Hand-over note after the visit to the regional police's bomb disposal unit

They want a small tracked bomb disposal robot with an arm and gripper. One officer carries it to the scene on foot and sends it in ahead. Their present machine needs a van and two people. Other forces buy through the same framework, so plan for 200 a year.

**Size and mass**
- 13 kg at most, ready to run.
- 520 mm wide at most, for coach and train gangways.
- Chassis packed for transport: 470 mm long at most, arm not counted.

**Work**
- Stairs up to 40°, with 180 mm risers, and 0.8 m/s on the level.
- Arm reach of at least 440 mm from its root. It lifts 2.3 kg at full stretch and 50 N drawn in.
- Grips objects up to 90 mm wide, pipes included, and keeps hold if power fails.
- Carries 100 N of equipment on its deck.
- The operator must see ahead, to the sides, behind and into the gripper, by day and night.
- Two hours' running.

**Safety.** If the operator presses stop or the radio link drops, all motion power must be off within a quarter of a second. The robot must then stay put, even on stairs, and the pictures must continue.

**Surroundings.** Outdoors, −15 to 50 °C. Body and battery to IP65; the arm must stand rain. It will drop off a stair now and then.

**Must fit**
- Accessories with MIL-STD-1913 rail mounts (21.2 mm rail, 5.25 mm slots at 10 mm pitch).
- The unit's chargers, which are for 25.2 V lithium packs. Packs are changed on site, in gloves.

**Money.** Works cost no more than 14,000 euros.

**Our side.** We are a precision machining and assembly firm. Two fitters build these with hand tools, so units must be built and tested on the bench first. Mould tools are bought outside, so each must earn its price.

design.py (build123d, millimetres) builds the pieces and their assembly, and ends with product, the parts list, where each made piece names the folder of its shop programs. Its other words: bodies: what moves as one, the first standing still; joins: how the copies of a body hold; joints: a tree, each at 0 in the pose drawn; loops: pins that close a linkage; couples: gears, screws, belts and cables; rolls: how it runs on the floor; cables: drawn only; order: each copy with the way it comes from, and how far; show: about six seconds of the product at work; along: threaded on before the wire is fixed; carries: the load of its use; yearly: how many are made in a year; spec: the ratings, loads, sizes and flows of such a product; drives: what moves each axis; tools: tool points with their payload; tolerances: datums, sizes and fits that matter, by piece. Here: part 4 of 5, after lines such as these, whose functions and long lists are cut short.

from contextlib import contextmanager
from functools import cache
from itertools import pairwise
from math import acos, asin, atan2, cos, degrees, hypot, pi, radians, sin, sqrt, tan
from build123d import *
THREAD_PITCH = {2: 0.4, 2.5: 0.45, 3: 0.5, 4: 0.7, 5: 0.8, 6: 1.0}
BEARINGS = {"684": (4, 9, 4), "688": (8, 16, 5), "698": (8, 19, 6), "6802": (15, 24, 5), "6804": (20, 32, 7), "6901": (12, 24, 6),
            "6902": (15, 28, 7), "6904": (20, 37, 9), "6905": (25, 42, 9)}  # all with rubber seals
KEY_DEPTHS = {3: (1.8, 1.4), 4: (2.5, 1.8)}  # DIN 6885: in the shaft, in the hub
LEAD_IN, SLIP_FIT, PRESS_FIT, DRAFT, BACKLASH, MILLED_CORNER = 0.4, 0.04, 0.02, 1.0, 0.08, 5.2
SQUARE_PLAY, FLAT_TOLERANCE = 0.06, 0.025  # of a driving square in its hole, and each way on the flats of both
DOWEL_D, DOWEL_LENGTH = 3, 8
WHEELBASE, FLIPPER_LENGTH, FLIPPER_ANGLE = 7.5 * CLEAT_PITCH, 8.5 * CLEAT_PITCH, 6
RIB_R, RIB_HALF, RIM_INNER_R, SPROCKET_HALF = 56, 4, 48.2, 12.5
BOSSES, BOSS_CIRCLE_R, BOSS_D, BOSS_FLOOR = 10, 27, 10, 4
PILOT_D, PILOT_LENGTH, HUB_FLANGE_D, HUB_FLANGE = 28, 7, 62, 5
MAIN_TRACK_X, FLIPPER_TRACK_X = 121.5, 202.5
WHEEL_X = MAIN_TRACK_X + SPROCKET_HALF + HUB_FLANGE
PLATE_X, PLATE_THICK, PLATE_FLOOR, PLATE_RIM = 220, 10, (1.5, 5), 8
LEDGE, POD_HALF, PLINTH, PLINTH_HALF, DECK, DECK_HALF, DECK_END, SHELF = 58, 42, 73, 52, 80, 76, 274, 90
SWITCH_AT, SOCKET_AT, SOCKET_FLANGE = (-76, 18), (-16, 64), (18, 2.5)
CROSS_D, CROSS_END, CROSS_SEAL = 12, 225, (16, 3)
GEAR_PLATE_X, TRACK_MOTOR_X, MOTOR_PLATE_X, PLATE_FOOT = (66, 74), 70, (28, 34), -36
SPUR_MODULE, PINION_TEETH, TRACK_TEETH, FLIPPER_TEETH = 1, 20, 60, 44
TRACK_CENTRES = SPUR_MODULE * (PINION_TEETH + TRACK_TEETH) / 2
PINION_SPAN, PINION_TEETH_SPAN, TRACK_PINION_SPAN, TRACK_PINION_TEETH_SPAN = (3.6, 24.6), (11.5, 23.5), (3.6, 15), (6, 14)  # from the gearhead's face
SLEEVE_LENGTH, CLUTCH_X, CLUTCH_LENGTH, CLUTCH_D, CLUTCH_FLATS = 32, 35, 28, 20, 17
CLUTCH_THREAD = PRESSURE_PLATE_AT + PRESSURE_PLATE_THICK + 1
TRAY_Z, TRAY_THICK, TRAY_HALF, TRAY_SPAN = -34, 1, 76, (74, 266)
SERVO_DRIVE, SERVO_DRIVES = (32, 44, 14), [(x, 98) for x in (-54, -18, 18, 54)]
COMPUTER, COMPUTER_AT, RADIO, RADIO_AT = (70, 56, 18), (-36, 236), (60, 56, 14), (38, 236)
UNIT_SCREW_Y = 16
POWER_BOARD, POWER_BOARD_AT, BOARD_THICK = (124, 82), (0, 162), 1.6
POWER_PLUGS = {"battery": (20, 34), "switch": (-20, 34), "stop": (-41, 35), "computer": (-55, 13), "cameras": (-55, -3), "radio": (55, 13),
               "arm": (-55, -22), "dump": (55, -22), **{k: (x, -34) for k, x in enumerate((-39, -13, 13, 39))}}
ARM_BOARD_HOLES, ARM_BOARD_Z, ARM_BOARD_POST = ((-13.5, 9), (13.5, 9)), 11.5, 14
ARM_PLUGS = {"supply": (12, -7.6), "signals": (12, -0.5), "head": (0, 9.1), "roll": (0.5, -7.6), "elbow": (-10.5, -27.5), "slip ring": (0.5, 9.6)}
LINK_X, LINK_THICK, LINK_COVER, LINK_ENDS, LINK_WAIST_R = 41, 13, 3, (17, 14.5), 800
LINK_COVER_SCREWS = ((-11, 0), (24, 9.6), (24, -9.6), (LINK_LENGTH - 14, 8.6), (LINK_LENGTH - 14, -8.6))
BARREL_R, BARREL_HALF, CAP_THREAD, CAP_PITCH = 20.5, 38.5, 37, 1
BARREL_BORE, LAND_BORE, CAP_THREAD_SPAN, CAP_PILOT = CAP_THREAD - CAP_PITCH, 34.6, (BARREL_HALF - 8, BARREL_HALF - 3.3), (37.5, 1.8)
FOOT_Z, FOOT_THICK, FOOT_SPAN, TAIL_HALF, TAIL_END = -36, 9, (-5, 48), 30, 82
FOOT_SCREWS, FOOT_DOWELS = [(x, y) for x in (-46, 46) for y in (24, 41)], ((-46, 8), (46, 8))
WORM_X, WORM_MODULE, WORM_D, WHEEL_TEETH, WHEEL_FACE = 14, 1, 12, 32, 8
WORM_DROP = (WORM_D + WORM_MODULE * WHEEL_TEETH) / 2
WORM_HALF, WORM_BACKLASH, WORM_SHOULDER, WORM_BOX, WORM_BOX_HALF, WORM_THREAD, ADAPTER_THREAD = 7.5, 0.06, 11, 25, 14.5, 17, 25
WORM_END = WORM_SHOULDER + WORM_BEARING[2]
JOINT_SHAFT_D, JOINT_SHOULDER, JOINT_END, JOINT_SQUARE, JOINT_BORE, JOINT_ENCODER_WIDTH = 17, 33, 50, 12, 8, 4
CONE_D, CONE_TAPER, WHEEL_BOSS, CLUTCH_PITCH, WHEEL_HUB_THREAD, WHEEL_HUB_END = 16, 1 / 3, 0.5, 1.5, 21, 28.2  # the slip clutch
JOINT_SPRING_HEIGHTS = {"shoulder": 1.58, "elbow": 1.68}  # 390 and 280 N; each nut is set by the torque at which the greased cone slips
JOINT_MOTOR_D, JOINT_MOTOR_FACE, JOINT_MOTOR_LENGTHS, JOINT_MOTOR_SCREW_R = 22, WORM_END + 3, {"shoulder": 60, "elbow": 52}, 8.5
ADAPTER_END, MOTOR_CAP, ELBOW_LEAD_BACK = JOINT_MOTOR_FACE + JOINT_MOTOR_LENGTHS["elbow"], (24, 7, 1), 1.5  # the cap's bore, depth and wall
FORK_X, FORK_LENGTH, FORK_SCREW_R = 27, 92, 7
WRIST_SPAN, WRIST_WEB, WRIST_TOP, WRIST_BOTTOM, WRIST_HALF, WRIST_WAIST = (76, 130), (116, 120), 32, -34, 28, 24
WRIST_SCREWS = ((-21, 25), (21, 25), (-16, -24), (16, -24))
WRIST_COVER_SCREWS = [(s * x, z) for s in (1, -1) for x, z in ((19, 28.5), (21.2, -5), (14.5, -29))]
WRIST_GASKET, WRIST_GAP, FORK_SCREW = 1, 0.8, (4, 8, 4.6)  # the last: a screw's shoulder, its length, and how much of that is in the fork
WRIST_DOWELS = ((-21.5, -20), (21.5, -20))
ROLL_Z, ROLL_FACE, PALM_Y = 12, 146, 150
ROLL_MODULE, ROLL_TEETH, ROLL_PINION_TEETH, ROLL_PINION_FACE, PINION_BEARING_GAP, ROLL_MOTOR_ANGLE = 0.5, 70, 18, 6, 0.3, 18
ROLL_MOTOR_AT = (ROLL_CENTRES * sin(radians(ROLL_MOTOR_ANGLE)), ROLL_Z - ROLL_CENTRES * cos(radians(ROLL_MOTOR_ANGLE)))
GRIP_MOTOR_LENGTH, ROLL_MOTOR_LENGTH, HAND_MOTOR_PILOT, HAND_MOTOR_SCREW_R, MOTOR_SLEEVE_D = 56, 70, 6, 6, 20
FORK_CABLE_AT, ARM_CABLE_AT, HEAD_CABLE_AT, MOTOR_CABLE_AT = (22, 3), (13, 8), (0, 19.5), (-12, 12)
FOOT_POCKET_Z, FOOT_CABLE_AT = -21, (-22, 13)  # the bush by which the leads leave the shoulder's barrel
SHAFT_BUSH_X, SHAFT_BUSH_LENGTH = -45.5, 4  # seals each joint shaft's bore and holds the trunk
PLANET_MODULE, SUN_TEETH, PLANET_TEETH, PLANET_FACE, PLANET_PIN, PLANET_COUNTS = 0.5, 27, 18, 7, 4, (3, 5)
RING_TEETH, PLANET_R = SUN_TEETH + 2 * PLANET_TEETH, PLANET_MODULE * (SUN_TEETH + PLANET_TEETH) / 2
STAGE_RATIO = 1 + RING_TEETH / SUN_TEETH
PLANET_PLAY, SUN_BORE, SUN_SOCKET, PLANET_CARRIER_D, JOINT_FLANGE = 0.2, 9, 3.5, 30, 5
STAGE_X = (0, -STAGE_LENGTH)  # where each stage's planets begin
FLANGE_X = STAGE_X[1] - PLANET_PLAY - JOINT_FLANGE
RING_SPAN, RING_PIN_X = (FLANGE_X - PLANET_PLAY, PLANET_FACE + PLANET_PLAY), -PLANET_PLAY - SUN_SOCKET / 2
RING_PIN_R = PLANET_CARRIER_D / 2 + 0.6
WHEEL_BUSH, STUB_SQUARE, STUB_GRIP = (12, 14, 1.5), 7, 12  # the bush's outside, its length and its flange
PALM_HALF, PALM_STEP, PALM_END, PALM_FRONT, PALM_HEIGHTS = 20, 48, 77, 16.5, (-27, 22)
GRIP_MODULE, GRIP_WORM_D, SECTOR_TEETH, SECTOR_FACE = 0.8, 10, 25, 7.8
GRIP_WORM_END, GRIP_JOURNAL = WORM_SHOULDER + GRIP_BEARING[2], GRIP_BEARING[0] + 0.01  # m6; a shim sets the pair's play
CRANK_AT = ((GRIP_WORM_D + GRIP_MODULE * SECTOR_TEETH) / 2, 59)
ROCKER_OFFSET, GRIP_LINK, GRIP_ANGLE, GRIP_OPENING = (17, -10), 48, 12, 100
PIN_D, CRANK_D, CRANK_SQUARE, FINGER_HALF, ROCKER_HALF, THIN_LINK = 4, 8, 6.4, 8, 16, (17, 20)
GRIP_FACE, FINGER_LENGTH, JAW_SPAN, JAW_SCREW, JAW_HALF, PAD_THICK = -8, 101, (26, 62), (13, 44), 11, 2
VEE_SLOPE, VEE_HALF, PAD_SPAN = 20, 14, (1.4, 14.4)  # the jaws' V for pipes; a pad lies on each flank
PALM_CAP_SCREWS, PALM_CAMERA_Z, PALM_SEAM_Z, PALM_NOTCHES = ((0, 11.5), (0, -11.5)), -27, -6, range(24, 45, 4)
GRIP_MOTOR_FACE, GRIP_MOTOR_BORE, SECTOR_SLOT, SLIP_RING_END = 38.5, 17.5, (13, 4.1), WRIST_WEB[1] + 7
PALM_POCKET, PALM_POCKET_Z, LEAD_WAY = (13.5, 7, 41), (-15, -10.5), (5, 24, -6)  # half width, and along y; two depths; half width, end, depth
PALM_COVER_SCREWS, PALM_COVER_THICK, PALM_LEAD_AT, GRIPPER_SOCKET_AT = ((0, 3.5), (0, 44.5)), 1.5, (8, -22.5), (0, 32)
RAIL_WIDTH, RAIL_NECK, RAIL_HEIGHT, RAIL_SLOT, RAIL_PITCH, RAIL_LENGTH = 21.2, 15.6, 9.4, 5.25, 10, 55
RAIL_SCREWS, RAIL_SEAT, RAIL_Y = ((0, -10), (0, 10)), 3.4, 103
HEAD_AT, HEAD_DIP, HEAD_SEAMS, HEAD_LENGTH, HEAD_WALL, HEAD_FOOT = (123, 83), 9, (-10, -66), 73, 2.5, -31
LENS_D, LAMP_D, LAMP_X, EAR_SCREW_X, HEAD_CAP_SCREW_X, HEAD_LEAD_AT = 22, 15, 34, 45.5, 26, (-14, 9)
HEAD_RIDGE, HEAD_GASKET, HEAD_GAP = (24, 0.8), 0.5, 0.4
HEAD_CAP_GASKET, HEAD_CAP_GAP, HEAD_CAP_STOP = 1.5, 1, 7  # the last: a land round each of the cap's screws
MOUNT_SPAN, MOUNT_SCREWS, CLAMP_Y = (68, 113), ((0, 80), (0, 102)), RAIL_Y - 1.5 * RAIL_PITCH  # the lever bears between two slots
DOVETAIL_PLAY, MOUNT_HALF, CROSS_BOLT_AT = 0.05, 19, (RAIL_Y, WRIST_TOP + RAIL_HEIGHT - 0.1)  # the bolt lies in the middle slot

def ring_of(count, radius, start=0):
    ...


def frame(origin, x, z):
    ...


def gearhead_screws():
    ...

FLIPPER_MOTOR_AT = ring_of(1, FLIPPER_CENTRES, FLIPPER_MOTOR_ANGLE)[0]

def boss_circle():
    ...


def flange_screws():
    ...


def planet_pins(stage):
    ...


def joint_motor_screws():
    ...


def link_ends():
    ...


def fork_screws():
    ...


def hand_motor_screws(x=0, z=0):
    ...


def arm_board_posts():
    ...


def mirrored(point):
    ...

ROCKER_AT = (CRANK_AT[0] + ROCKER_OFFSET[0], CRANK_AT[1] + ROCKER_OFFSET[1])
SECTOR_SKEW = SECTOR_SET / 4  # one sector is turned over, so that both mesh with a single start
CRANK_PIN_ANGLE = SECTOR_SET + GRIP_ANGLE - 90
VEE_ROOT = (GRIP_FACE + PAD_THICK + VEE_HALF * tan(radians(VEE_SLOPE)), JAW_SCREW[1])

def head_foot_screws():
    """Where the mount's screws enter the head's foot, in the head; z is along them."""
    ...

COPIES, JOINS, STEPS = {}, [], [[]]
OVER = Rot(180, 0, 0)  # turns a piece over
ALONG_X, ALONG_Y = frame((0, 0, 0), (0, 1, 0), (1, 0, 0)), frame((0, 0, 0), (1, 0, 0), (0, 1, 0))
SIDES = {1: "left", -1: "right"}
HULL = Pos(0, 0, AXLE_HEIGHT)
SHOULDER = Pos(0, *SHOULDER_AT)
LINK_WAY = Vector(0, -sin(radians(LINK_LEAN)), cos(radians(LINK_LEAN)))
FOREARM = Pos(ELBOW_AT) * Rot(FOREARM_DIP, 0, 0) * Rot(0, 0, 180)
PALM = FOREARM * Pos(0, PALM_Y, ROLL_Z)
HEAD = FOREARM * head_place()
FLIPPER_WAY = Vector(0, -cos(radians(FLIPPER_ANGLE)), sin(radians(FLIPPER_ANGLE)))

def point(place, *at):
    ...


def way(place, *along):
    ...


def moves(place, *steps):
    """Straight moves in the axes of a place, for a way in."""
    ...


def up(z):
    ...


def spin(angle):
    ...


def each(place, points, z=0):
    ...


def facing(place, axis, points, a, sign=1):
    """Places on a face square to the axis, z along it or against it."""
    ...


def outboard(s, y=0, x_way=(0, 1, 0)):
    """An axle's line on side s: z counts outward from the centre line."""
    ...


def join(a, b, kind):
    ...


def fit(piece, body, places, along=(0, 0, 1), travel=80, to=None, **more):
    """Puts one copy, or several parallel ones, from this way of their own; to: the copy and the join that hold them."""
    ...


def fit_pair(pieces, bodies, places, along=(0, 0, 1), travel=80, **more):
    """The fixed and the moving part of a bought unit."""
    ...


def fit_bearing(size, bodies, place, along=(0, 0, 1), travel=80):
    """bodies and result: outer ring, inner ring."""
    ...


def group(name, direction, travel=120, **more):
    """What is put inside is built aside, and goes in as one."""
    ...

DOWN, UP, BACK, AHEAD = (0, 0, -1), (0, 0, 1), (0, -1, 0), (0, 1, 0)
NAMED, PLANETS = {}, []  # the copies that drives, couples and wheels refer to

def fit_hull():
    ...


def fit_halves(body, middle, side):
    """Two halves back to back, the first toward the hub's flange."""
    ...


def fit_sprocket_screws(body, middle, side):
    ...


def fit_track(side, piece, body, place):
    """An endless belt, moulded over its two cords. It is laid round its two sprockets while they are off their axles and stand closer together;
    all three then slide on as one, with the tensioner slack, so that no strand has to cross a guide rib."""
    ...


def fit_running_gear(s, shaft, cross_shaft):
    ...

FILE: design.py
def fit_flipper(s):
    side, root = SIDES[s], outboard(s, 0, FLIPPER_WAY)
    tip, plate_at, wheel = root * Pos(FLIPPER_LENGTH, 0, 0), root * up(PLATE_X), side + " tip"
    middle, face, sprocket = tip * up(FLIPPER_TRACK_X), PLATE_X + PLATE_FLOOR[1], outboard(s) * up(FLIPPER_TRACK_X)
    with group(side + " flipper track on its sprockets", way(root)):
        NAMED[side + " root sprocket"] = fit_halves(side + " drive", sprocket, 1)
        with group(side + " tip sprocket", way(root)):
            halves = NAMED[wheel] = [fit("Sprocket half", wheel, middle * OVER)]
            fit("Insert M3x4", wheel, each(middle * OVER, boss_circle()[::2], BOSS_FLOOR), to=(halves[0], "press"))
            halves.append(fit("Sprocket half", wheel, middle))
            fit("Cap screw M3x8", wheel, each(middle, boss_circle()[::2], BOSS_FLOOR))
            for half, place in zip(halves, (middle * OVER, middle)):
                outer, _ = fit_bearing("6902", [wheel, "flippers"], place * up(SPROCKET_HALF - PILOT_LENGTH))
                join(outer, half, "press")
        fit_track(side, "Flipper track", "flippers", outboard(-1, 0, FLIPPER_WAY) * up(-s * FLIPPER_TRACK_X))
    fit_sprocket_screws(side + " drive", sprocket, 1)
    with group(side + " flipper", way(root)):
        plate = fit("Flipper plate", "flippers", plate_at)
        fit("Insert M4", "flippers", facing(plate_at, "Z", flange_screws(), -3, -1), to=(plate, "press"))
        fit("Flipper spine", "flippers", plate_at, DOWN, to=(plate, "glue"))
        fit("Flipper flange", "flippers", root)
        fit("Button screw M4x10", "flippers", each(root, flange_screws(), face + 2))
        axle = fit("Tip axle", "flippers", middle, DOWN)
        fit("Tip cap", "flippers", tip * up(face))
        fit("Button screw M6x16", "flippers", tip * up(face + 4.5))
    fit("Circlip 15", "flippers", middle * up(-SPROCKET_HALF - 1.05), DOWN, 20, to=(axle, "snap"))
    fit("Axle washer", "flippers", root * up(CROSS_END))
    fit("Button screw M5x10", "flippers", root * up(CROSS_END + 1.2))


def fit_planets(name, stage, carrier, place, ring_angle):
    """On the pins of a carrier at this place, which stands ring_angle short of a gap of the ring; returns the angle of the sun that meshes with them."""
    for k, at in enumerate(planet_pins(stage)):
        angle, body = 360 * k / PLANET_COUNTS[stage], f"{name} planet {stage + 1}.{k + 1}"
        planet_at = place * Pos(*at, STAGE_X[stage]) * spin(angle - (angle - ring_angle) * RING_TEETH / PLANET_TEETH)
        PLANETS.append((name, stage, body, carrier, fit("Planet", body, planet_at), planet_at))
    return ring_angle * (1 - STAGE_RATIO) + 180 / SUN_TEETH


def fit_joint_gears(name, axis, wheel_at, ring_angle):
    """Stacked on the joint's shaft, from its flange to its stub."""
    carrier, wheel, height = name + " carrier", name + " wheel", JOINT_SPRING_HEIGHTS[name]
    shaft = fit("Joint shaft", "lower link", axis)
    fit("Planet pin 4x12", "lower link", each(axis, planet_pins(1), FLANGE_X), to=(shaft, "press"))
    sun_angle = fit_planets(name, 1, "lower link", axis, ring_angle)
    second = axis * spin(sun_angle)
    with group(carrier, way(axis)):
        plate_at = second * up(STAGE_X[0] - PLANET_PLAY - SUN_SOCKET)
        plate = fit("Planet carrier", carrier, plate_at)
        fit("Planet pin 4x10", carrier, each(plate_at, planet_pins(0)), to=(plate, "press"))
        NAMED[name + " sun 2"] = fit("Sun", carrier, second * up(STAGE_X[1]), DOWN, to=(plate, "glue"))
    first = second * spin(fit_planets(name, 0, carrier, second, ring_angle - sun_angle))
    with group(wheel, way(axis)):
        hub = fit("Wheel hub", wheel, first)
        fit("Wheel bush", wheel, axis * up(WHEEL_HUB_END + WHEEL_BUSH[2]) * OVER, DOWN, to=(hub, "press"))
        NAMED[name + " sun 1"] = fit("Sun", wheel, first * up(STAGE_X[0]), DOWN, to=(hub, "glue"))
        with group(wheel + " on its cone", way(axis)):
            NAMED[wheel] = fit("Worm wheel", wheel, wheel_at * spin(180 / WHEEL_TEETH))
            fit("Clutch cone", wheel, wheel_at, to=(NAMED[wheel], "press"))
        rims, spring = axis * up(WORM_X + WHEEL_FACE / 2 + WHEEL_BOSS + height), "Joint disc spring" if name == "shoulder" else "Elbow disc spring"
        fit(spring, wheel, rims * OVER, DOWN)
        fit(spring, wheel, rims)
        fit("Slotted nut M16", wheel, rims * up(height), to=(hub, "glue"))
    return shaft, fit("Joint stub", "lower link", axis, to=(shaft, "press"))


def fit_joint(name, fixed, housing, place, worm_x, pin_way):
    """The worm and the planetary stages inside a barrel; place has y toward the motor, and the ring's pin lies this way in it.
    The shaft belongs to the lower link."""
    axis, worm_body = frame(place.position, LINK_WAY, (1, 0, 0)), name + " worm"
    x, y, _ = way(axis.inverse() * place, *pin_way)
    ring_angle = degrees(atan2(y, x))
    ring = NAMED[name + " ring"] = fit("Ring gear", fixed, axis * spin(ring_angle), to=(housing, "glue"))
    fit("Dowel 3x8", fixed, axis * spin(ring_angle) * Pos(RING_PIN_R, 0, RING_PIN_X) * Rot(0, 90, 0), to=(housing, "press"))
    with group(name + " gears", [1, 0, 0]):
        shaft, stub = fit_joint_gears(name, axis, place * Pos(worm_x, 0, 0) * ALONG_X * (Pos() if worm_x > 0 else OVER), ring_angle)
    places = [axis * up(z - JOINT_ENCODER_WIDTH) for z in (RING_SPAN[0], FLANGE_X)]
    stator, magnet = fit_pair(["Joint encoder", "Joint encoder ring"], [fixed, "lower link"], places, DOWN)
    join(stator, ring, "glue")
    join(magnet, shaft, "glue")
    for end, journal in ((axis, stub), (axis * OVER, shaft)):
        _, inner = fit_bearing("6802", [fixed, "lower link"], end * up(JOINT_SHOULDER))
        join(inner, journal, "press")
        fit("Joint cap", fixed, end)
    fit("Shaft bush", "lower link", axis * up(SHAFT_BUSH_X), DOWN, to=(shaft, "glue"))
    line = place * frame((worm_x, 0, -WORM_DROP), (-1, 0, 0), (0, 1, 0))
    worm = NAMED[worm_body] = fit("Joint worm", worm_body, line, DOWN, lead=pi * WORM_MODULE, at=point(line))
    for end in (line * OVER, line):
        _, inner = fit_bearing("688", [fixed, worm_body], end * up(WORM_SHOULDER), UP, 100)
        join(inner, worm, "press")
    with group(name + " motor", way(line), 130):
        face = line * up(JOINT_MOTOR_FACE) * OVER
        NAMED[name + " adapter"] = fit("Motor adapter", fixed, line)
        NAMED[name + " motor"] = fit_pair([name.title() + " motor", name.title() + " motor shaft"], [fixed, worm_body], [face, face], DOWN)
        fit("Countersunk screw M2x6", fixed, each(face, joint_motor_screws(), JOINT_MOTOR_FACE - WORM_END))
    fit("Worm cap", fixed, line * OVER, to=(housing, "glue"))
    return line


def fit_wrist():
    back, front = WRIST_SPAN
    housing = fit("Wrist housing", "forearm", FOREARM)
    face = facing(FOREARM, "Y", [ROLL_MOTOR_AT], WRIST_WEB[0])[0] * spin(-90)
    rotor = face * spin(((90 - ROLL_MOTOR_ANGLE) * ROLL_TEETH + 180) / ROLL_PINION_TEETH - ROLL_MOTOR_ANGLE)  # in mesh with the gear as drawn
    NAMED["roll motor"] = fit_pair(["Roll motor", "Roll motor shaft"], ["forearm", "roll motor"], [face, rotor], DOWN)
    fit("Cap screw M2x5", "forearm", each(face, ring_of(3, HAND_MOTOR_SCREW_R), 1.8))
    NAMED["roll pinion"] = fit("Roll pinion", "roll motor", rotor * up(front - WRIST_WEB[0] - ROLL_PINION_FACE), to=(NAMED["roll motor"][1], "glue"))
    fit("Dowel 3x8", "forearm", facing(FOREARM, "Y", WRIST_DOWELS, front - DOWEL_LENGTH / 2), to=(housing, "press"))
    fit("Elbow drive", "forearm", facing(FOREARM, "X", [(104, 0)], -18.5)[0], (-1, 0, 0), to=(housing, "glue"))
    axis = FOREARM * Pos(0, 0, ROLL_Z) * ALONG_Y * spin(90)
    stator, ring = fit_pair(["Slip ring", "Slip ring rotor"], ["forearm", "palm"], [axis * up(WRIST_WEB[1])] * 2)
    join(stator, housing, "glue")
    with group("roll head", way(axis)):
        seat = fit("Roll housing", "forearm", FOREARM)
        for z, along in ((front + 1, DOWN), (ROLL_FACE - 7, UP)):
            outer, _ = fit_bearing("6804", ["forearm", "palm"], axis * up(z), along)
            join(outer, seat, "press")
        outer, _ = fit_bearing("684", ["forearm", "roll motor"], face * up(front - WRIST_WEB[0] + PINION_BEARING_GAP), DOWN)
        join(outer, seat, "press")
        spindle = fit("Roll spindle", "palm", axis * spin(90))
        key = axis * spin(90) * Pos(10 - KEY_DEPTHS[3][0], 0, front - 4)
        fit("Key 3x6", "palm", key, None, to=(spindle, "press"), path=moves(key, (2.5, 0, 0), (0, 0, -20)))
        NAMED["roll gear"] = fit("Roll gear", "palm", axis * spin(90) * up(front - 7), DOWN)
        fit("Circlip 20", "palm", axis * up(front - 8.25), DOWN, to=(spindle, "snap"))
    join(ring, spindle, "glue")
    fit("Cap screw M3x16", "forearm", facing(FOREARM, "Y", WRIST_SCREWS, front + 10))
    cover = facing(FOREARM, "Y", [(0, 0)], back, -1)[0]
    fit("Wrist gasket", "forearm", cover * up(-WRIST_GAP / 2))
    with group("wrist cover", way(cover)):
        sheet = fit("Wrist cover", "forearm", cover)
        for grommet, at in (("Grommet", HEAD_CABLE_AT), ("Motor grommet", MOTOR_CABLE_AT), ("Twin grommet", ARM_CABLE_AT)):
            fit(grommet, "forearm", cover * Pos(*at), to=(sheet, "snap"))
        fit("Motor sleeve", "forearm", cover * Pos(*ROLL_MOTOR_AT), to=(sheet, "glue"))
        fit("Standoff M3x14", "forearm", facing(cover, "Z", arm_board_posts(), 2, -1), DOWN, to=(sheet, "press"))
        fit("Arm board", "forearm", cover * Pos(0, ARM_BOARD_Z, 2 - ARM_BOARD_POST - BOARD_THICK), DOWN)
        fit("Button screw M3x6", "forearm", facing(cover, "Z", arm_board_posts(), 2 - ARM_BOARD_POST - BOARD_THICK, -1))
    fit("Button screw M2.5x8", "forearm", each(cover, WRIST_COVER_SCREWS, 2))
    rail = FOREARM * Pos(0, RAIL_Y, WRIST_TOP)
    fit("Rail", "forearm", rail)
    fit("Cap screw M3x8", "forearm", each(rail, RAIL_SCREWS, RAIL_SEAT))


def fit_head():
    shell = fit("Head shell", "forearm", HEAD)
    fit("Insert M3", "forearm", [HEAD * place * up(0.5) * OVER for place in head_foot_screws()], to=(shell, "press"))
    fit("Insert M3", "forearm", facing(HEAD, "Y", mirrored((HEAD_CAP_SCREW_X, 0)), HEAD_SEAMS[1], -1), to=(shell, "press"))
    fit("Head gasket", "forearm", facing(HEAD, "Y", [(0, 0)], HEAD_SEAMS[0] + HEAD_GAP / 2, -1)[0], DOWN)
    with group("head face", way(HEAD, *AHEAD)):
        bezel = fit("Head bezel", "forearm", HEAD)
        fit("Insert M3", "forearm", facing(HEAD, "Y", mirrored((EAR_SCREW_X, 0)), HEAD_SEAMS[0] + HEAD_GAP, -1), to=(bezel, "press"))
        fit("Lamp", "forearm", facing(HEAD, "Y", mirrored((LAMP_X, 0)), -3.2), to=(bezel, "glue"))
        fit("Lamp window", "forearm", facing(HEAD, "Y", mirrored((LAMP_X, 0)), -3), to=(bezel, "glue"))
        fit("Lens window", "forearm", facing(HEAD, "Y", [(0, 0)], -4), to=(bezel, "glue"))
    fit("Cap screw M3x18", "forearm", facing(HEAD, "Y", mirrored((EAR_SCREW_X, 0)), -23, -1))
    fit("Head cap gasket", "forearm", facing(HEAD, "Y", [(0, 0)], HEAD_SEAMS[1] - HEAD_CAP_GAP / 2, -1)[0])
    with group("head back", way(HEAD, *BACK)):
        cap = fit("Head cap", "forearm", HEAD)
        fit("Head bush", "forearm", facing(HEAD, "Y", [HEAD_LEAD_AT], -HEAD_LENGTH, -1), to=(cap, "glue"))
        fit("Zoom camera", "forearm", HEAD * Pos(0, -HEAD_CAP_GAP, 0), AHEAD)
        fit("Cap screw M3x8", "forearm", facing(HEAD, "Y", mirrored((9, -6)), HEAD_SEAMS[1] - 3.5, -1))
    fit("Cap screw M3x8", "forearm", facing(HEAD, "Y", mirrored((HEAD_CAP_SCREW_X, 0)), HEAD_SEAMS[1] - 3.5, -1))
    fit("Head mount", "forearm", FOREARM, DOWN)
    for (x, y), length in zip(MOUNT_SCREWS, (16, 12)):
        fit(f"Cap screw M3x{length}", "forearm", facing(FOREARM, "Z", [(x, y)], WRIST_TOP + RAIL_HEIGHT + 6, -1))


def finger_frames(s):
    """One side of the gripper: the crank's pivot, the rocker's pivot (both with x along the links) and the finger."""
    side = PALM * Rot(0, 90 + 90 * s, 0)
    crank, rocker = (side * Pos(*at) * spin(90 - GRIP_ANGLE) for at in (CRANK_AT, ROCKER_AT))
    return crank, rocker, crank * Pos(GRIP_LINK, 0, 0) * spin(GRIP_ANGLE - 90)


def fit_gripper():
    palm = fit("Palm", "palm", PALM)
    line = PALM * frame((0, CRANK_AT[1], 0), (-1, 0, 0), (0, -1, 0))
    face = line * up(CRANK_AT[1] - GRIP_MOTOR_FACE) * OVER
    NAMED["grip motor"] = fit_pair(["Grip motor", "Grip motor shaft"], ["palm", "grip worm"], [face * spin(90), face], DOWN)
    fit("Cap screw M2x5", "palm", facing(PALM, "Y", hand_motor_screws(), CRANK_AT[1] - GRIP_WORM_END - 2.1))
    fit("Lead bush", "palm", facing(PALM, "Y", [PALM_LEAD_AT], PALM_STEP), to=(palm, "glue"))
    fit("Gripper socket", "palm", PALM * Pos(*GRIPPER_SOCKET_AT, PALM_POCKET_Z[1]) * OVER, to=(palm, "glue"))
    with group("grip worm", way(PALM, *AHEAD)):
        worm = NAMED["grip worm"] = fit("Grip worm", "grip worm", line)
        for end in (line, line * OVER):
            _, inner = fit_pair(["Worm bearing outer", "Worm bearing inner"], ["palm", "grip worm"], [end * up(WORM_SHOULDER)] * 2)
            join(inner, worm, "press")
    fit("Shim", "palm", line * OVER * up(GRIP_WORM_END))
    cap = facing(PALM, "Y", [(0, 0)], PALM_END + 3, -1)[0]
    for s, side in SIDES.items():
        crank, rocker, finger = finger_frames(s)
        sector = crank * spin(CRANK_PIN_ANGLE) * (OVER if s > 0 else Pos()) * spin(SECTOR_SKEW)
        NAMED[side + " sector"] = fit("Sector", side + " crank", sector, None, path=moves(finger, (60, 0, 0)))
        shaft = fit("Crank shaft", side + " crank", crank)
        fit("Dowel 2.5x12", side + " crank", crank * spin(CRANK_PIN_ANGLE) * Rot(0, 90, 0) * up(-6), to=(shaft, "press"))
        fit("Sector cover", "palm", PALM * Rot(0, 90 + 90 * s, 0), (1, 0, 0), to=(palm, "glue"))
        with group(side + " finger", way(rocker, *BACK)):
            NAMED[side + " finger"] = fit("Finger", side + " finger", finger)
            jaw = fit("Jaw", side + " finger", finger, (-1, 0, 0))
            fit("Cap screw M3x22", side + " finger", finger * Pos(*JAW_SCREW, JAW_HALF))
            for flank in (Pos(), OVER):
                fit("Grip pad", side + " finger", finger * Pos(*VEE_ROOT) * flank * spin(VEE_SLOPE) * Pos(-PAD_THICK, 0, 0) * ALONG_X, DOWN, 15, (jaw, "glue"))
            fit("Rocker", side + " rocker", rocker, BACK)
            fit_pin("Short pin", side + " rocker", rocker * Pos(GRIP_LINK, 0, 0), ROCKER_HALF)
        fit_pin("Short pin", side + " rocker", rocker, ROCKER_HALF)
        for level in (crank, crank * OVER):
            fit("Thin link", side + " crank", level * up(THIN_LINK[0]))
            fit("Wide washer M3", side + " crank", level * up(THIN_LINK[1]))
            fit("Button screw M3x6", side + " crank", level * up(THIN_LINK[1] + 0.8))
        fit_pin("Long pin", side + " crank", finger, THIN_LINK[1])
    with group("palm cap", way(PALM, *AHEAD), 160):
        fit("Palm cap", "palm", cap)
        fit("Palm camera", "palm", facing(PALM, "Y", [(0, PALM_CAMERA_Z)], PALM_END + 3)[0])
        fit("Button screw M3x8", "palm", each(cap, mirrored((8, PALM_CAMERA_Z)), 3))
    fit("Button screw M3x8", "palm", facing(PALM, "Y", PALM_CAP_SCREWS, PALM_END + 3), travel=160)


def fit_pin(piece, body, place, half):
    """Head on top, clip below."""
    place = place if sum(a * b for a, b in zip(way(place), way(PALM))) > 0 else place * OVER
    pin_copy = fit(piece, body, place * up(half))
    fit("E-clip", body, place * up(-half - 0.72), (-1, 0, 0), 12, (pin_copy, "snap"))

def fit_arm():
    fit("Arm plug", "hull", HULL * Pos(*SOCKET_AT, PLINTH))
    with group("shoulder", UP):
        housing = fit("Shoulder housing", "hull", SHOULDER)
        fit("Dowel 4x14", "hull", each(SHOULDER, FOOT_DOWELS, FOOT_Z - 7), DOWN, to=(housing, "press"))
        line = fit_joint("shoulder", "hull", housing, SHOULDER, WORM_X, DOWN)
        fit("Cable bush", "hull", facing(SHOULDER, "Z", [FOOT_CABLE_AT], FOOT_POCKET_Z, -1), to=(housing, "glue"))
        fit("Blanking plug", "hull", line * up(TAIL_END), to=(housing, "snap"))
    fit("Cap screw M5x20", "hull", each(SHOULDER, FOOT_SCREWS, FOOT_Z + FOOT_THICK))
    with group("forearm", UP):
        housing = fit("Forearm", "forearm", FOREARM)
        line = fit_joint("elbow", "forearm", housing, FOREARM, -WORM_X, AHEAD)
        fit("Motor cap", "forearm", line * up(ADAPTER_END), to=(NAMED["elbow adapter"], "press"))
        fit("Cable bush", "forearm", facing(FOREARM, "Y", [FORK_CABLE_AT], WORM_BOX)[0] * spin(180), to=(housing, "glue"))
        # The leads are plugged in before the wrist's cover is closed; their slack lies in the fork, and lets the wrist be drawn out of it and opened
        with group("wrist", way(FOREARM, *AHEAD)):
            fit_wrist()
        for s in SIDES:
            fit("Forearm cover", "forearm", facing(FOREARM, "X", [(0, 0)], s * BARREL_HALF, s)[0], to=(housing, "glue"))
            fit("Fitted bolt", "forearm", facing(FOREARM, "X", fork_screws(), s * (FORK_X + FORK_SCREW[2]), s))
        with group("head", way(FOREARM, *AHEAD)):
            fit_head()
        fit("Cap screw M5x35", "forearm", facing(FOREARM, "X", [CROSS_BOLT_AT], MOUNT_HALF - 3))
        fit("Clamp lever", "forearm", facing(FOREARM, "X", [(CLAMP_Y, WRIST_TOP + 6.6)], -RAIL_WIDTH / 2, -1)[0] * spin(180))
        # The slip ring's plug is passed through the palm's lead way first, and its ribbon is drawn after it as the gripper slides on
        with group("gripper", way(FOREARM, *AHEAD)):
            fit_gripper()
        for s in SIDES:
            fit("Button screw M3x8", "palm", facing(PALM, "X", [(5, 0)], s * (PALM_HALF - 3.2), s))
        fit("Gripper plug", "palm", PALM * Pos(*GRIPPER_SOCKET_AT, PALM_POCKET_Z[1]) * OVER, travel=30)
        cover = PALM * up(PALM_HEIGHTS[0] - WRIST_GAP - PALM_COVER_THICK)
        fit("Palm gasket", "palm", PALM * up(PALM_HEIGHTS[0] - WRIST_GAP / 2), DOWN, 30)
        fit("Palm cover", "palm", cover, DOWN, 30)
        fit("Button screw M2.5x8", "palm", facing(cover, "Z", PALM_COVER_SCREWS, 0, -1), travel=30)
    for s in SIDES:
        bar_at = frame(SHOULDER.position, LINK_WAY, (s, 0, 0)) * up(LINK_X)
        bar = fit("Link bar", "lower link", bar_at)
        for x, _ in link_ends():
            fit("Set screw M4x8", "lower link", facing(bar_at, "Y", [(x, 4.5)], JOINT_SQUARE / 2 + 8 - SLIP_FIT / 2, 1))
        fit("Link cover", "lower link", bar_at * up(LINK_THICK))
        fit("Countersunk screw M2x8", "lower link", each(bar_at, LINK_COVER_SCREWS, LINK_THICK + LINK_COVER))
        fit("Link bumper", "lower link", frame(SHOULDER.position, LINK_WAY, (-1, 0, 0)) * up(4 - s * (LINK_X + LINK_THICK / 2) - 8), AHEAD, to=(bar, "glue"))


CROSS_SHAFT, HOLLOW_SHAFTS = fit_hull()
for side_sign in SIDES:
    fit_running_gear(side_sign, HOLLOW_SHAFTS[side_sign], CROSS_SHAFT)
    fit_flipper(side_sign)
fit_arm()


# ---------------------------------------------------------------- The product

CREAM, BLACK, GREY = "#d9d2ac", "#1d1d20", "#8d8a80"


def made(material, finish, **more):
    return {"material": material, "finish": finish, **more}


def bought(name, finish, material, grams, **more):
    return {"bought": name, "finish": finish, "material": material, "grams": grams, **more}


def thread(male, d, pitch, a, b, at=(0, 0)):
    return {"male": male, "d": d, "pitch": pitch, "from": [*at, a], "to": [*at, b]}


def face_threads(points, m, depth):
    return [thread(False, m, THREAD_PITCH[m], 0, depth, at) for at in points]


def close_flats(across, z, x=0):
    """The four flats of a driving square."""
    return [{"at": [round(x + u, 3), round(v, 3), z], "place": FLAT_TOLERANCE} for u, v in ring_of(4, across / 2)]


def barrel_threads(worm_x):
    caps = [(CAP_THREAD, CAP_PITCH, [s * (BARREL_HALF - CAP_PILOT[1] - 0.2), 0, 0], [s * (CAP_THREAD_SPAN[0] - 1), 0, 0]) for s in (1, -1)]
    worm = [(d, 1, [worm_x, a, -WORM_DROP], [worm_x, b, -WORM_DROP]) for d, a, b in ((WORM_THREAD, -WORM_BOX, -WORM_END - 1), (ADAPTER_THREAD, WORM_BOX, WORM_END + 2))]
    return [{"male": False, "d": d, "pitch": pitch, "from": a, "to": b} for d, pitch, a, b in caps + worm]


ALLOY, HARD_ALLOY, STAINLESS = "aluminium 6061-T6", "aluminium 7075-T6", "stainless steel 303"
SHAFT_STEEL, GEAR_STEEL, BRONZE = "alloy steel 42CrMo4", "case-hardening steel 16MnCr5", "phosphor bronze"
ANODISED, NYLON, OLIVE = BLACK + " anodised aluminium", CREAM + " plastic", "#4a4a44 anodised aluminium"
TRACK_MOTOR = "brushless gear motor 24 V 70 W with Hall sensors, spring-applied brake 0.1 N m and 32 mm planetary head 13:1"
FLIPPER_MOTOR = "brushless gear motor 24 V 30 W with Hall sensors, spring-applied brake 0.04 N m and reinforced 32 mm planetary head 275:1, 8 N m, 12 peak"
SHOULDER_MOTOR = "brushless gear motor 24 V 22 W, 22 x 60, with Hall sensors and planetary head 9:1"
ELBOW_MOTOR = "brushless gear motor 24 V 15 W, 22 x 52, with Hall sensors and planetary head 6.6:1"
HAND_MOTOR = "DC gear motor 24 V 5 W with 3.3 V encoder and reinforced planetary head 138:1, 0.8 N m"
ROLL_MOTOR, GRIP_MOTOR = HAND_MOTOR + ", spring-applied brake 5 mN m, 16 x 70, flatted shaft 4 x 18.5", HAND_MOTOR + ", 16 x 56, shaft with tang"
THRUST_BEARING = "angular contact ball bearing 706 AC, 6 x 17 x 6"
INNER_BEARING, OUTER_BEARING = "ball bearing 6904-2RS, 20 x 37 x 9, 3.7 kN static", "ball bearing 6905-2RS, 25 x 42 x 9, 4.55 kN static"
SHAFT_ENCODER, JOINT_ENCODER = "magnetic absolute ring encoder 12 x 30, 5 V", "magnetic absolute ring encoder 17 x 34.5, 5 V"
CAPTIVE_SCREW = "floating captive knurled panel screw M3 to drawing, shank 6 x 38, head 16 x 9, with press-in ferrule 5.5 x 8"
SLIP_RING, JOINT_SPRING = "capsule slip ring 12.5 mm, 8 ways 2 A", "disc spring DIN 2093 C 31.5, 31.5x16.3x0.8, 1.85 free, 687 N"

PIECES = {
    "Tub": made(ALLOY, CREAM + " paint"),
    "Hull shell": made("PA6-GF30", NYLON),
    "Nose gasket": made("silicone", "black rubber"),
    "Main gasket": made("silicone", "black rubber"),
    "Nose window": made("acrylic", "#2a221c plastic"),
    "Tray": made("aluminium 5052-H32", "aluminium"),
    "Power board": made("FR4", "green plastic"),
    "Battery case": made("PA12", NYLON),
    "Battery cap": made("PA12", NYLON),
    "Gear plate": made(ALLOY, "aluminium"),
    "Motor plate": made(ALLOY, "aluminium"),
    "Hollow shaft": made(HARD_ALLOY, ANODISED),
    "Track gear": made(GEAR_STEEL, "blackened steel"),
    "Pinion": made(GEAR_STEEL, "blackened steel"),
    "Track pinion": made(GEAR_STEEL, "blackened steel"),
    "Carrier": made(ALLOY, ANODISED),
    "Sleeve": made(HARD_ALLOY, ANODISED),
    "Cross shaft": made(STAINLESS, "stainless steel"),
    "Clutch hub": made(SHAFT_STEEL, "blackened steel", threads=[thread(True, CLUTCH_D, 1, CLUTCH_THREAD, CLUTCH_LENGTH)]),
    "Pressure plate": made("steel C45", "blackened steel"),
    "Pinion bridge": made(HARD_ALLOY, "aluminium"),
    "Flipper gear": made(GEAR_STEEL, "blackened steel"),
    "Drive hub": made(ALLOY, ANODISED),
    "Idler hub": made(ALLOY, ANODISED),
    "Idler axle": made(HARD_ALLOY, ANODISED),
    "Sprocket half": made("PP-GF30", NYLON),
    "Main track": made("rubber NR", "#3a3a38 rubber"),
    "Flipper track": made("rubber NR", "#3a3a38 rubber"),
    "Wheel": made("PA6", NYLON),
    "Tyre": made("rubber NR", "#3a3a38 rubber"),
    "Flipper plate": made("PA6-GF30", NYLON),
    "Flipper spine": made("PA6-GF30", NYLON),
    "Flipper flange": made(HARD_ALLOY, GREY + " anodised aluminium"),
    "Tip axle": made(HARD_ALLOY, GREY + " anodised aluminium"),
    "Tip cap": made(ALLOY, "#6a6558 anodised aluminium"),
    "Shoulder housing": made(ALLOY, ANODISED, threads=barrel_threads(WORM_X)),
    "Joint shaft": made(SHAFT_STEEL, "blackened steel"),
    "Joint stub": made(SHAFT_STEEL, "blackened steel"),
    "Ring gear": made(SHAFT_STEEL, "blackened steel"),
    "Planet": made(GEAR_STEEL, "steel"),
    "Sun": made(GEAR_STEEL, "steel"),
    "Planet carrier": made(SHAFT_STEEL, "blackened steel"),
    "Wheel hub": made(SHAFT_STEEL, "blackened steel", threads=[thread(True, CONE_D, CLUTCH_PITCH, WHEEL_HUB_THREAD, WHEEL_HUB_END)]),
    "Joint worm": made(SHAFT_STEEL, "steel"),
    "Clutch cone": made(BRONZE, "bronze"),
    "Joint cap": made(ALLOY, ANODISED, threads=[thread(True, CAP_THREAD, CAP_PITCH, *CAP_THREAD_SPAN)]),
    "Worm cap": made(ALLOY, ANODISED, threads=[thread(True, WORM_THREAD, 1, WORM_END + 2, WORM_BOX - 1.6)]),
    "Motor adapter": made(ALLOY, "#8a8062 anodised aluminium", threads=[thread(True, ADAPTER_THREAD, 1, JOINT_MOTOR_FACE, WORM_BOX)]),
    "Motor sleeve": made(ALLOY, ANODISED),
    "Link bar": made(HARD_ALLOY, OLIVE),
    "Link cover": made("PA12", "#62625c plastic"),
    "Link bumper": made("rubber EPDM", "black rubber"),
    "Forearm": made(ALLOY, ANODISED, threads=barrel_threads(-WORM_X)),
    "Forearm cover": made("aluminium 5052-H32", "#2c2c32 anodised aluminium"),
    "Wrist housing": made(ALLOY, ANODISED),
    "Wrist cover": made("aluminium 5052-H32", ANODISED),
    "Wrist gasket": made("silicone", "black rubber"),
    "Arm board": made("FR4", "green plastic"),
    "Roll housing": made(ALLOY, ANODISED),
    "Roll spindle": made(HARD_ALLOY, ANODISED),
    "Roll gear": made(GEAR_STEEL, "blackened steel"),
    "Roll pinion": made(GEAR_STEEL, "blackened steel"),
    "Palm": made(ALLOY, ANODISED),
    "Palm cap": made("aluminium 5052-H32", ANODISED),
    "Palm cover": made("aluminium 5052-H32", ANODISED),
    "Palm gasket": made("silicone", "black rubber"),
    "Grip worm": made(SHAFT_STEEL, "steel"),
    "Sector": made(GEAR_STEEL, "steel"),
    "Sector cover": made("PA12", "black plastic"),
    "Crank shaft": made(STAINLESS, "stainless steel"),
    "Thin link": made(HARD_ALLOY, ANODISED),
    "Rocker": made(ALLOY, ANODISED),
    "Finger": made(HARD_ALLOY, ANODISED),
    "Jaw": made(ALLOY, ANODISED),
    "Grip pad": made("rubber NR", "black rubber"),
    "Rail": made(ALLOY, ANODISED),
    "Rail riser": made(ALLOY, ANODISED),
    "Head mount": made(ALLOY, ANODISED),
    "Head bezel": made("PA12", NYLON),
    "Head gasket": made("silicone", "black rubber"),
    "Head shell": made("PA12", NYLON),
    "Head cap": made("PA12", NYLON),
    "Head cap gasket": made("foam", CREAM + " rubber"),

    "Track motor": bought(TRACK_MOTOR, "steel", "steel", 320, threads=face_threads(gearhead_screws(), 3, -5)),
    "Track motor shaft": bought(TRACK_MOTOR, "steel", "steel", 10, threads=[thread(False, 3, 0.5, TRACK_PINION_SPAN[1] - 0.1, TRACK_PINION_SPAN[1] - 7.1)]),
    "Flipper motor": bought(FLIPPER_MOTOR, "steel", "steel", 310, threads=face_threads(gearhead_screws(), 3, -5)),
    "Flipper motor shaft": bought(FLIPPER_MOTOR, "steel", "steel", 10),
    "Shoulder motor": bought(SHOULDER_MOTOR, "steel", "steel", 120, threads=face_threads(joint_motor_screws(), 2, -5)),
    "Shoulder motor shaft": bought(SHOULDER_MOTOR, "steel", "steel", 1.6),
    "Elbow motor": bought(ELBOW_MOTOR, "steel", "steel", 105, threads=face_threads(joint_motor_screws(), 2, -5)),
    "Elbow motor shaft": bought(ELBOW_MOTOR, "steel", "steel", 1.6),
    "Worm wheel": bought("throated worm wheel CuSn12Ni, module 1, 32 teeth, 8 wide, bore 22 H7, for a right-hand single-start worm of 12", "bronze", "bronze", 31),
    "Worm bearing outer": bought(THRUST_BEARING, "steel", "steel", 4),
    "Worm bearing inner": bought(THRUST_BEARING, "steel", "steel", 2),
    "Main track cord": bought("endless woven aramid band 6 x 0.6 x 825", "#b8a23c fabric", "fabric", 3),
    "Flipper track cord": bought("endless woven aramid band 6 x 0.6 x 891", "#b8a23c fabric", "fabric", 3),
    "Roll motor": bought(ROLL_MOTOR, "steel", "steel", 70, threads=face_threads(ring_of(3, HAND_MOTOR_SCREW_R), 2, -5)),
    "Roll motor shaft": bought(ROLL_MOTOR, "steel", "steel", 2),
    "Grip motor": bought(GRIP_MOTOR, "steel", "steel", 56, threads=face_threads(ring_of(3, HAND_MOTOR_SCREW_R), 2, -5)),
    "Grip motor shaft": bought(GRIP_MOTOR, "steel", "steel", 1),
    "Shaft encoder": bought(SHAFT_ENCODER, "green plastic", "FR4", 3),
    "Shaft encoder ring": bought(SHAFT_ENCODER, "steel", "steel", 5),
    "Joint encoder": bought(JOINT_ENCODER, "green plastic", "FR4", 3),
    "Joint encoder ring": bought(JOINT_ENCODER, "steel", "steel", 6),
    "Slip ring": bought(SLIP_RING, "black plastic", "ABS", 6),
    "Slip ring rotor": bought(SLIP_RING, "black plastic", "ABS", 1),
    "Servo drive": bought("brushless servo drive 10-50 V, 5 A, 15 A peak, brake output, CAN", "dark grey paint", "aluminium", 25,
                          threads=face_threads([(0, -UNIT_SCREW_Y), (0, UNIT_SCREW_Y)], 3, 6)),
    "Elbow drive": bought("brushless servo drive module 10-50 V, 2 A, 6 A peak, CAN", "green plastic", "FR4", 4),
    "Computer": bought("embedded computer with inertial unit, video encoder, CAN and a separate supply inlet for its cameras and lamps, 5 V 8 W", "aluminium", "aluminium", 90,
                       threads=face_threads([(0, -UNIT_SCREW_Y), (0, UNIT_SCREW_Y)], 3, 6)),
    "Radio": bought("mesh radio with two coaxial antenna ports, 5 V 5 W", "dark grey paint", "aluminium", 65,
                    threads=face_threads([(0, -UNIT_SCREW_Y), (0, UNIT_SCREW_Y)], 3, 6)),
    "Antenna": bought("dipole antenna 2.4 GHz, 50 x 10 x 1, with coaxial lead", "black plastic", "FR4", 1.5),
    "Dump resistor": bought("insulated thick-film power resistor TO-247, 6.8 ohm 100 W, with leads", "black plastic", "epoxy", 4),
    "Cell pack": bought("lithium-ion battery pack 7S2P 18650, 25.2 V 7 Ah 176 Wh, with protection, thermistor and 30 A fuse", "blue plastic", "PVC", 690),
    "Hull camera": bought("day and night camera module 20 mm, 5 V 0.5 W", "black plastic", "ABS", 9),
    "Zoom camera": bought("zoom camera block with microphone and one-wire serial control, 5 V 2 W", "black plastic", "ABS", 60,
                          threads=[{"male": False, "d": 3, "pitch": 0.5, "from": [x, HEAD_SEAMS[1], z], "to": [x, HEAD_SEAMS[1] + 6, z]}
                                   for x, z in mirrored((9, -6))]),
    "Palm camera": bought("sealed miniature camera, 5 V 0.5 W", "black plastic", "ABS", 10, threads=face_threads(mirrored((8, 0)), 3, 6)),
    "Lamp": bought("white and infrared LED lamp module 14 mm, 5 V 0.5 W", "chrome", "aluminium", 3),
    "Lens window": bought("glass window 23 x 1.5", "clear", "glass", 1.6),
    "Lamp window": bought("glass window 16 x 1.5", "clear", "glass", 0.8),
    "Main switch": bought("sealed latching push switch 16 mm, 36 V 20 A, with rubber cap", "black rubber", "PA6", 14, threads=[thread(True, 16, 1, 0, -12)]),
    "Switch nut": bought("panel nut M16x1", "steel", "brass", 2, threads=[thread(False, 16, 1, 0, 2.5)]),
    "Arm socket": bought("sealed keyed panel socket M14, 19 ways, 5 A", "black plastic", "PA6", 6, threads=[thread(True, 14, 1, 0, -12)]),
    "Arm plug": bought("sealed keyed cable plug, 19 ways, 5 A", "black plastic", "PA6", 4),
    "Gripper socket": bought("keyed miniature socket, 2 x 4 ways at 1.27, 1 A", "black plastic", "PA6", 0.4),
    "Gripper plug": bought("keyed miniature cable plug, 2 x 4 ways at 1.27, 1 A", "black plastic", "PA6", 0.3),
    "Battery socket": bought("sealed keyed panel socket M14, 2 poles, 20 A", "black plastic", "PA6", 6, threads=[thread(True, 14, 1, 0, -12)]),
    "Socket nut": bought("panel nut M14x1", "steel", "brass", 2, threads=[thread(False, 14, 1, 0, 2.5)]),
    "Battery plug": bought("sealed keyed panel plug M14 with flange seal and solder lugs, 2 poles, 20 A", "black plastic", "PA6", 5, threads=[thread(True, 14, 1, 0, -5.5)]),
    "Grommet": bought("split sealing grommet for an 8 hole in 2 mm sheet, grips a lead of 4", "black rubber", "rubber EPDM", 0.3),
    "Motor grommet": bought("split sealing grommet for an 8 hole in 2 mm sheet, grips a lead of 2", "black rubber", "rubber EPDM", 0.3),
    "Twin grommet": bought("split sealing grommet for an 8 hole in 2 mm sheet, grips two leads of 3 and 1.2", "black rubber", "rubber EPDM", 0.3),
    "Cable bush": bought("split sealing bush 8 x 6, grips two leads of 3 and 1.2", "black rubber", "rubber EPDM", 0.3),
    "Shaft bush": bought("split sealing bush 8 x 4, grips a lead of 3", "black rubber", "rubber EPDM", 0.2),
    "Lead bush": bought("sealing bush 5 x 5, grips a lead of 1.5", "black rubber", "rubber EPDM", 0.1),
    "Head bush": bought("rubber strain relief bush 4 x 8", "black rubber", "rubber EPDM", 0.4),
    "Vent": bought("snap-in membrane vent 8 mm", "black plastic", "PA6", 1),
    "Motor cap": bought("round rubber end cap 24 x 7, pierced to grip a lead of 2", "black rubber", "rubber EPDM", 1.3),
    "Blanking plug": bought("blanking plug 26", "black plastic", "TPE", 1.5),
    "Clamp lever": bought("adjustable clamp lever M4x12", "black paint", "zinc", 10, threads=[thread(True, 4, 0.7, 0, 12)]),
    "Captive screw": bought(CAPTIVE_SCREW, "stainless steel", "stainless steel", 23.5, threads=[thread(True, 3, 0.5, 0, -5)]),
    "Ferrule": bought(CAPTIVE_SCREW, "stainless steel", "stainless steel", 0.8),
    "Flanged bush": bought("flanged polymer plain bearing 12x14x10", "dark grey plastic", "acetal", 1),
    "Middle bush": bought("flanged polymer plain bearing 12x14x7", "dark grey plastic", "acetal", 1),
    "Outer bush": bought("polymer plain bearing 12x14x10", "dark grey plastic", "acetal", 0.6),
    "Thrust washer": bought("polymer thrust washer 12x20x1", "dark grey plastic", "acetal", 0.3),
    "Wheel bush": bought("flanged sintered bronze bush ISO 2795 9x12x14", "bronze", "sintered bronze", 5),
    "Shim": bought("shim ring DIN 988 11x17x1", "steel", "steel", 1),
    "Planet pin 4x10": bought("hardened dowel pin ISO 8734 4x10", "steel", "steel", 1),
    "Planet pin 4x12": bought("hardened dowel pin ISO 8734 4x12", "steel", "steel", 1.2),
    "Cross shaft seal": bought("shaft seal 12x16x3 NBR", "black rubber", "rubber NBR", 0.6),
    "Lip seal": bought("shaft seal 24x32x4 NBR", "black rubber", "rubber NBR", 3),
    "Friction disc": bought("sintered bronze friction lining for wet clutches 20x40x1", "bronze", "sintered bronze", 6),
    "Flipper disc spring": bought("disc spring DIN 2093 A 40, 40x20.4x2.25, 3.15 free, 6540 N", "blackened steel", "spring steel", 16),
    "Joint disc spring": bought(JOINT_SPRING, "blackened steel", "spring steel", 3.6),
    "Elbow disc spring": bought(JOINT_SPRING, "blackened steel", "spring steel", 3.6),
    "Slotted nut M20": bought("slotted nut DIN 981 KM4 M20x1", "steel", "steel", 19, threads=[thread(False, 20, 1, 0, 6)]),
    "Slotted nut M16": bought("slotted nut DIN 70852 M16x1.5", "steel", "steel", 17, threads=[thread(False, CONE_D, CLUTCH_PITCH, 0, 6)]),
    "Circlip 20": bought("spiral retaining ring without lugs, for a DIN 471 groove 20 x 1.2, 24 outside", "blackened steel", "spring steel", 1.3),
    "Circlip 15": bought("circlip DIN 471 15", "blackened steel", "spring steel", 0.7),
    "Axle washer": bought("washer ISO 7093 M5, 15 x 1.2", "stainless steel", "stainless steel", 1.5),
    "Wide washer M3": bought("washer ISO 7093 M3, 9 x 0.8", "blackened steel", "stainless steel", 0.35),
    "Washer M5": {"bought": "ISO7089 M5"},
    "Short pin": bought("clevis pin with head and clip groove 4 x 32", "blackened steel", "stainless steel", 3.7),
    "Fitted bolt": bought("precision shoulder screw 4 h8 x 8, M3 x 5, head 6 x 3", "blackened steel", "steel", 1.7,
                          threads=[thread(True, 3, 0.5, -FORK_SCREW[1], -FORK_SCREW[1] - 5)]),
    "Long pin": bought("clevis pin with head and clip groove 4 x 40", "blackened steel", "stainless steel", 4.5),
    "Key 3x6": bought("parallel key DIN 6885 A 3x3x6", "steel", "steel", 0.4),
    "Key 3x8": bought("parallel key DIN 6885 A 3x3x8", "steel", "steel", 0.5),
    "Key 3x14": bought("parallel key DIN 6885 A 3x3x14", "steel", "steel", 1),
    "Key 4x18": bought("parallel key DIN 6885 A 4x4x18", "steel", "steel", 2),
    "E-clip": {"bought": "DIN6799 3.2"},
    "O-ring 18x2": {"bought": "ORING 18x2"},
    "O-ring 45.6x1.5": {"bought": "ORING 45.6x1.5"},
    "Insert M3x4": {"bought": "INSERT M3x4"},
    "Insert M3": {"bought": "INSERT M3x6"},
    "Insert M4": {"bought": "INSERT M4x6"},
    "Insert M5": {"bought": "INSERT M5x10"},
    "Standoff M3x8": {"bought": "STANDOFF M3x8"},
    "Standoff M3x14": bought("blind self-clinching standoff M3x14", "stainless steel", "stainless steel", 1.1,
                             threads=[thread(False, 3, 0.5, ARM_BOARD_POST, ARM_BOARD_POST - 8)]),
    "Dowel 2.5x12": {"bought": "ISO2338 2.5x12"},
    "Dowel 3x8": {"bought": "ISO2338 3x8"},
    "Dowel 4x14": {"bought": "ISO2338 4x14"},
    "Pull dowel 5x12": bought("hardened dowel pin with pulling thread ISO 8735 5x12", "stainless steel", "stainless steel", 1.5),
    **{f"Bearing {size} {ring}": {"bought": f"BEARING {size}"} for size in BEARINGS for ring in ("inner", "outer")},
    "Bearing 6904 outer": bought(INNER_BEARING, "steel", "steel", 24),
    "Bearing 6904 inner": bought(INNER_BEARING, "steel", "steel", 12),
    "Bearing 6905 outer": bought(OUTER_BEARING, "steel", "steel", 28),
    "Bearing 6905 inner": bought(OUTER_BEARING, "steel", "steel", 14),
}
SCREWS = {"Cap": "ISO4762", "Button": "ISO7380", "Countersunk": "ISO10642", "Set": "ISO4026", "Hex": "ISO4017"}
PIECES |= {name: {"bought": f"{SCREWS[name.split()[0]]} {name.split()[2]}", "finish": "blackened steel"} for name in COPIES if " screw " in name}
PIECES["Countersunk screw M3x12"] = bought("countersunk sealing screw M3x12, with a silicone O-ring under its head", "stainless steel", "stainless steel", 0.8,
                                           threads=[thread(True, 3, 0.5, -2, -12)])
PIECES |= {name: {"folder": name.lower().replace(" ", "_"), **piece} for name, piece in PIECES.items() if "bought" not in piece}

BODIES = {"hull": []}
for copies in COPIES.values():
    for copy_name, body_name, _ in copies:
        BODIES.setdefault(body_name, []).append(copy_name)


def hinge(name, on, moves, place, axis, **more):
    return {"name": name, "type": "hinge", "on": on, "moves": moves, "at": point(place), "axis": axis, **more}


def link_angle(opening):
    """How far the gripper's links stand from their drawn angle at this opening."""
    return round(degrees(asin((opening / 2 - GRIP_FACE - CRANK_AT[0]) / GRIP_LINK)) - GRIP_ANGLE, 1)


ACROSS, TOOL_POINT = [1, 0, 0], point(finger_frames(1)[2], GRIP_FACE, JAW_SCREW[1], 0)
JOINTS = [
    hinge("flippers", "hull", "flippers", HULL, ACROSS),
    hinge("flipper motor", "hull", "flipper motor", HULL * Pos(MOTOR_PLATE_X[0], *FLIPPER_MOTOR_AT), ACROSS),
    # Stowed, the elbow stays clear of the battery; where both arm joints are far back, the controller keeps the forearm off it
    hinge("shoulder", "hull", "lower link", SHOULDER, ACROSS, range=[-90, 91]),
    hinge("shoulder worm", "hull", "shoulder worm", SHOULDER * Pos(WORM_X, 0, -WORM_DROP), way(SHOULDER, *AHEAD)),
    hinge("elbow", "lower link", "forearm", FOREARM, ACROSS, range=[-220, 50]),
    hinge("elbow worm", "forearm", "elbow worm", FOREARM * Pos(-WORM_X, 0, -WORM_DROP), way(FOREARM, *AHEAD)),
    hinge("wrist", "forearm", "palm", PALM, way(PALM, *AHEAD)),
    hinge("roll motor", "forearm", "roll motor", FOREARM * Pos(ROLL_MOTOR_AT[0], WRIST_WEB[0], ROLL_MOTOR_AT[1]), way(FOREARM, *AHEAD)),
    hinge("grip worm", "palm", "grip worm", PALM * Pos(0, CRANK_AT[1], 0), way(PALM, *AHEAD)),
]
COUPLES = [
    {"follows": "flipper motor", "drive": "flippers", "ratio": -FLIPPER_TEETH / PINION_TEETH,
     "between": [NAMED["flipper motor pinion"], NAMED["flipper gear"]]},
    {"follows": "roll motor", "drive": "wrist", "ratio": -ROLL_TEETH / ROLL_PINION_TEETH, "between": [NAMED["roll pinion"], NAMED["roll gear"]]},
    {"follows": "grip worm", "drive": "grip", "ratio": -SECTOR_TEETH, "between": [NAMED["grip worm"], NAMED["left sector"]]},
    {"follows": "right crank", "drive": "grip worm", "ratio": -1 / SECTOR_TEETH, "between": [NAMED["right sector"], NAMED["grip worm"]]},
]
for joint_name, fixed_body, joint_at in (("shoulder", "hull", SHOULDER), ("elbow", "forearm", FOREARM)):
    joint_way = way(joint_at, 1, 0, 0)
    JOINTS += [hinge(f"{joint_name} {part}", fixed_body, f"{joint_name} {part}", joint_at, joint_way) for part in ("carrier", "wheel")]
    for stage_number, stage_carrier, stage_sun in ((1, joint_name, joint_name + " carrier"), (0, joint_name + " carrier", joint_name + " wheel")):
        stage_planets = [planet[2:] for planet in PLANETS if planet[:2] == (joint_name, stage_number)]
        for planet_body, carrier_body, planet_copy, planet_place in stage_planets:
            JOINTS.append(hinge(planet_body, carrier_body, planet_body, planet_place, joint_way))
            COUPLES.append({"follows": planet_body, "drive": stage_carrier, "ratio": -RING_TEETH / PLANET_TEETH,
                            "between": [planet_copy, NAMED[joint_name + " ring"]]})
        COUPLES.append({"follows": stage_sun, "drive": planet_body, "ratio": -STAGE_RATIO * PLANET_TEETH / RING_TEETH,
                        "between": [NAMED[f"{joint_name} sun {stage_number + 1}"], planet_copy]})
    COUPLES.append({"follows": joint_name + " worm", "drive": joint_name + " wheel", "ratio": -WHEEL_TEETH,
                    "between": [NAMED[joint_name + " worm"], NAMED[joint_name + " wheel"]]})
LOOPS = []
for side_sign, side_name in SIDES.items():
    crank_at, rocker_at, finger_at = finger_frames(side_sign)
    opens = way(crank_at, *DOWN)
    JOINTS += [
        hinge(side_name + " drive", "hull", side_name + " drive", outboard(side_sign) * up(MAIN_TRACK_X), ACROSS),
        hinge(side_name + " motor", "hull", side_name + " motor", outboard(side_sign) * Pos(TRACK_CENTRES, 0, TRACK_MOTOR_X), ACROSS),
        hinge(side_name + " idler", "hull", side_name + " idler", outboard(side_sign, WHEELBASE) * up(WHEEL_X), ACROSS),
        hinge(side_name + " tip", "flippers", side_name + " tip", outboard(side_sign, 0, FLIPPER_WAY) * Pos(FLIPPER_LENGTH, 0, FLIPPER_TRACK_X), ACROSS),
        hinge("grip" if side_sign > 0 else "right crank", "palm", side_name + " crank", crank_at, opens, range=[link_angle(0.2), link_angle(GRIP_OPENING)]),
        hinge(side_name + " rocker", "palm", side_name + " rocker", rocker_at, opens),
        hinge(side_name + " finger", side_name + " crank", side_name + " finger", finger_at, opens),
    ]
    LOOPS.append({"between": [side_name + " rocker", side_name + " finger"], "at": point(finger_at, *ROCKER_OFFSET, 0), "axis": opens})
    COUPLES += [
        {"follows": side_name + " motor", "drive": side_name + " drive", "ratio": -TRACK_TEETH / PINION_TEETH,
         "between": [NAMED[side_name + " motor pinion"], NAMED[side_name + " drive gear"]]},
        # Each of a track's two strands runs on its own half of both sprockets
        *({"follows": side_name + " idler", "drive": side_name + " drive", "between": list(halves), "belt": NAMED[side_name + " main track"]}
          for halves in zip(NAMED[side_name + " idler sprocket"], NAMED[side_name + " drive sprocket"])),
        *({"follows": side_name + " tip", "drive": side_name + " drive", "between": list(halves), "belt": NAMED[side_name + " flipper track"]}
          for halves in zip(NAMED[side_name + " tip"], NAMED[side_name + " root sprocket"])),
    ]


def cable(d, *legs):
    """legs: (body, place, corners) one after another; each corner is rounded to a little over three diameters, and near corners share the run between them."""
    corners = [(body, Vector(point(place, *at))) for body, place, points in legs for at in points]
    ways = [b - a for (_, a), (_, b) in zip(corners, corners[1:])]
    reaches = [0, *(3.4 * d * tan(radians(before.get_angle(after)) / 2) for before, after in pairwise(ways)), 0]
    shares = [min(1, (run.length - 0.3) / max(sum(ends), 0.01)) for run, ends in zip(ways, pairwise(reaches))]
    through = [(*corners[0], ways[0])]
    for (body, at), (before, after), full, room in zip(corners[1:], pairwise(ways), reaches[1:], pairwise(shares)):
        reach = full * min(room)
        through += [(body, at - before.normalized() * reach, before), (body, at + after.normalized() * reach, after)] if reach > 0.5 else [(body, at, after)]
    through.append((*corners[-1], ways[-1]))
    return {"d": d, "finish": "black rubber",
            "through": [[body, [round(v, 2) for v in at], [round(v, 3) for v in along.normalized()]] for body, at, along in through]}


def hull_lead(d, start, plug, height):
    """From these first corners across the hull at this height, and down onto a plug."""
    return cable(d, ("hull", HULL, [*start, (*plug[:2], height), plug]))


def hull_jumper(d, a, b, height):
    return hull_lead(d, [a, (*a[:2], height)], b, height)


def unit_plug(at, size, x):
    return at[0] + x, at[1], TRAY_Z + TRAY_THICK + size[2] + 5


def board_plug(name):
    return POWER_BOARD_AT[0] + POWER_PLUGS[name][0], POWER_BOARD_AT[1] + POWER_PLUGS[name][1], TRAY_Z + 8 + BOARD_THICK


def behind(port, *depths):
    return [point(port, 0, 0, -depth) for depth in depths]


def wrap(*stations):
    """From a joint shaft's bush out by its window, and loosely round the shaft through these (angle, radius, z).
    The turns take up the joint's range between radius 10 and 16.5, so that the bends at their two ends stay as they lie."""
    first = (85, 17.2, -22)
    turns = [first]
    for a, b in pairwise((first, *stations)):
        steps = round((b[0] - a[0]) / 45)
        turns += [[u + (v - u) * k / steps for u, v in zip(a, b)] for k in range(1, steps + 1)]
    return [(0, 0, -41), (-2, 2, -33), (5.3, 1, -27.7), (17, -8, -21.3), *((*ring_of(1, r, -angle)[0], z) for angle, r, z in turns)]


def drive_plug(k, x):
    return unit_plug(SERVO_DRIVES[k], SERVO_DRIVE, x)


def computer_plug(x):
    return unit_plug(COMPUTER_AT, COMPUTER, x)


def arm_plug(name, under=False):
    return ARM_PLUGS[name][0], ARM_BOARD_Y + BOARD_THICK * under, ARM_BOARD_Z + ARM_PLUGS[name][1]
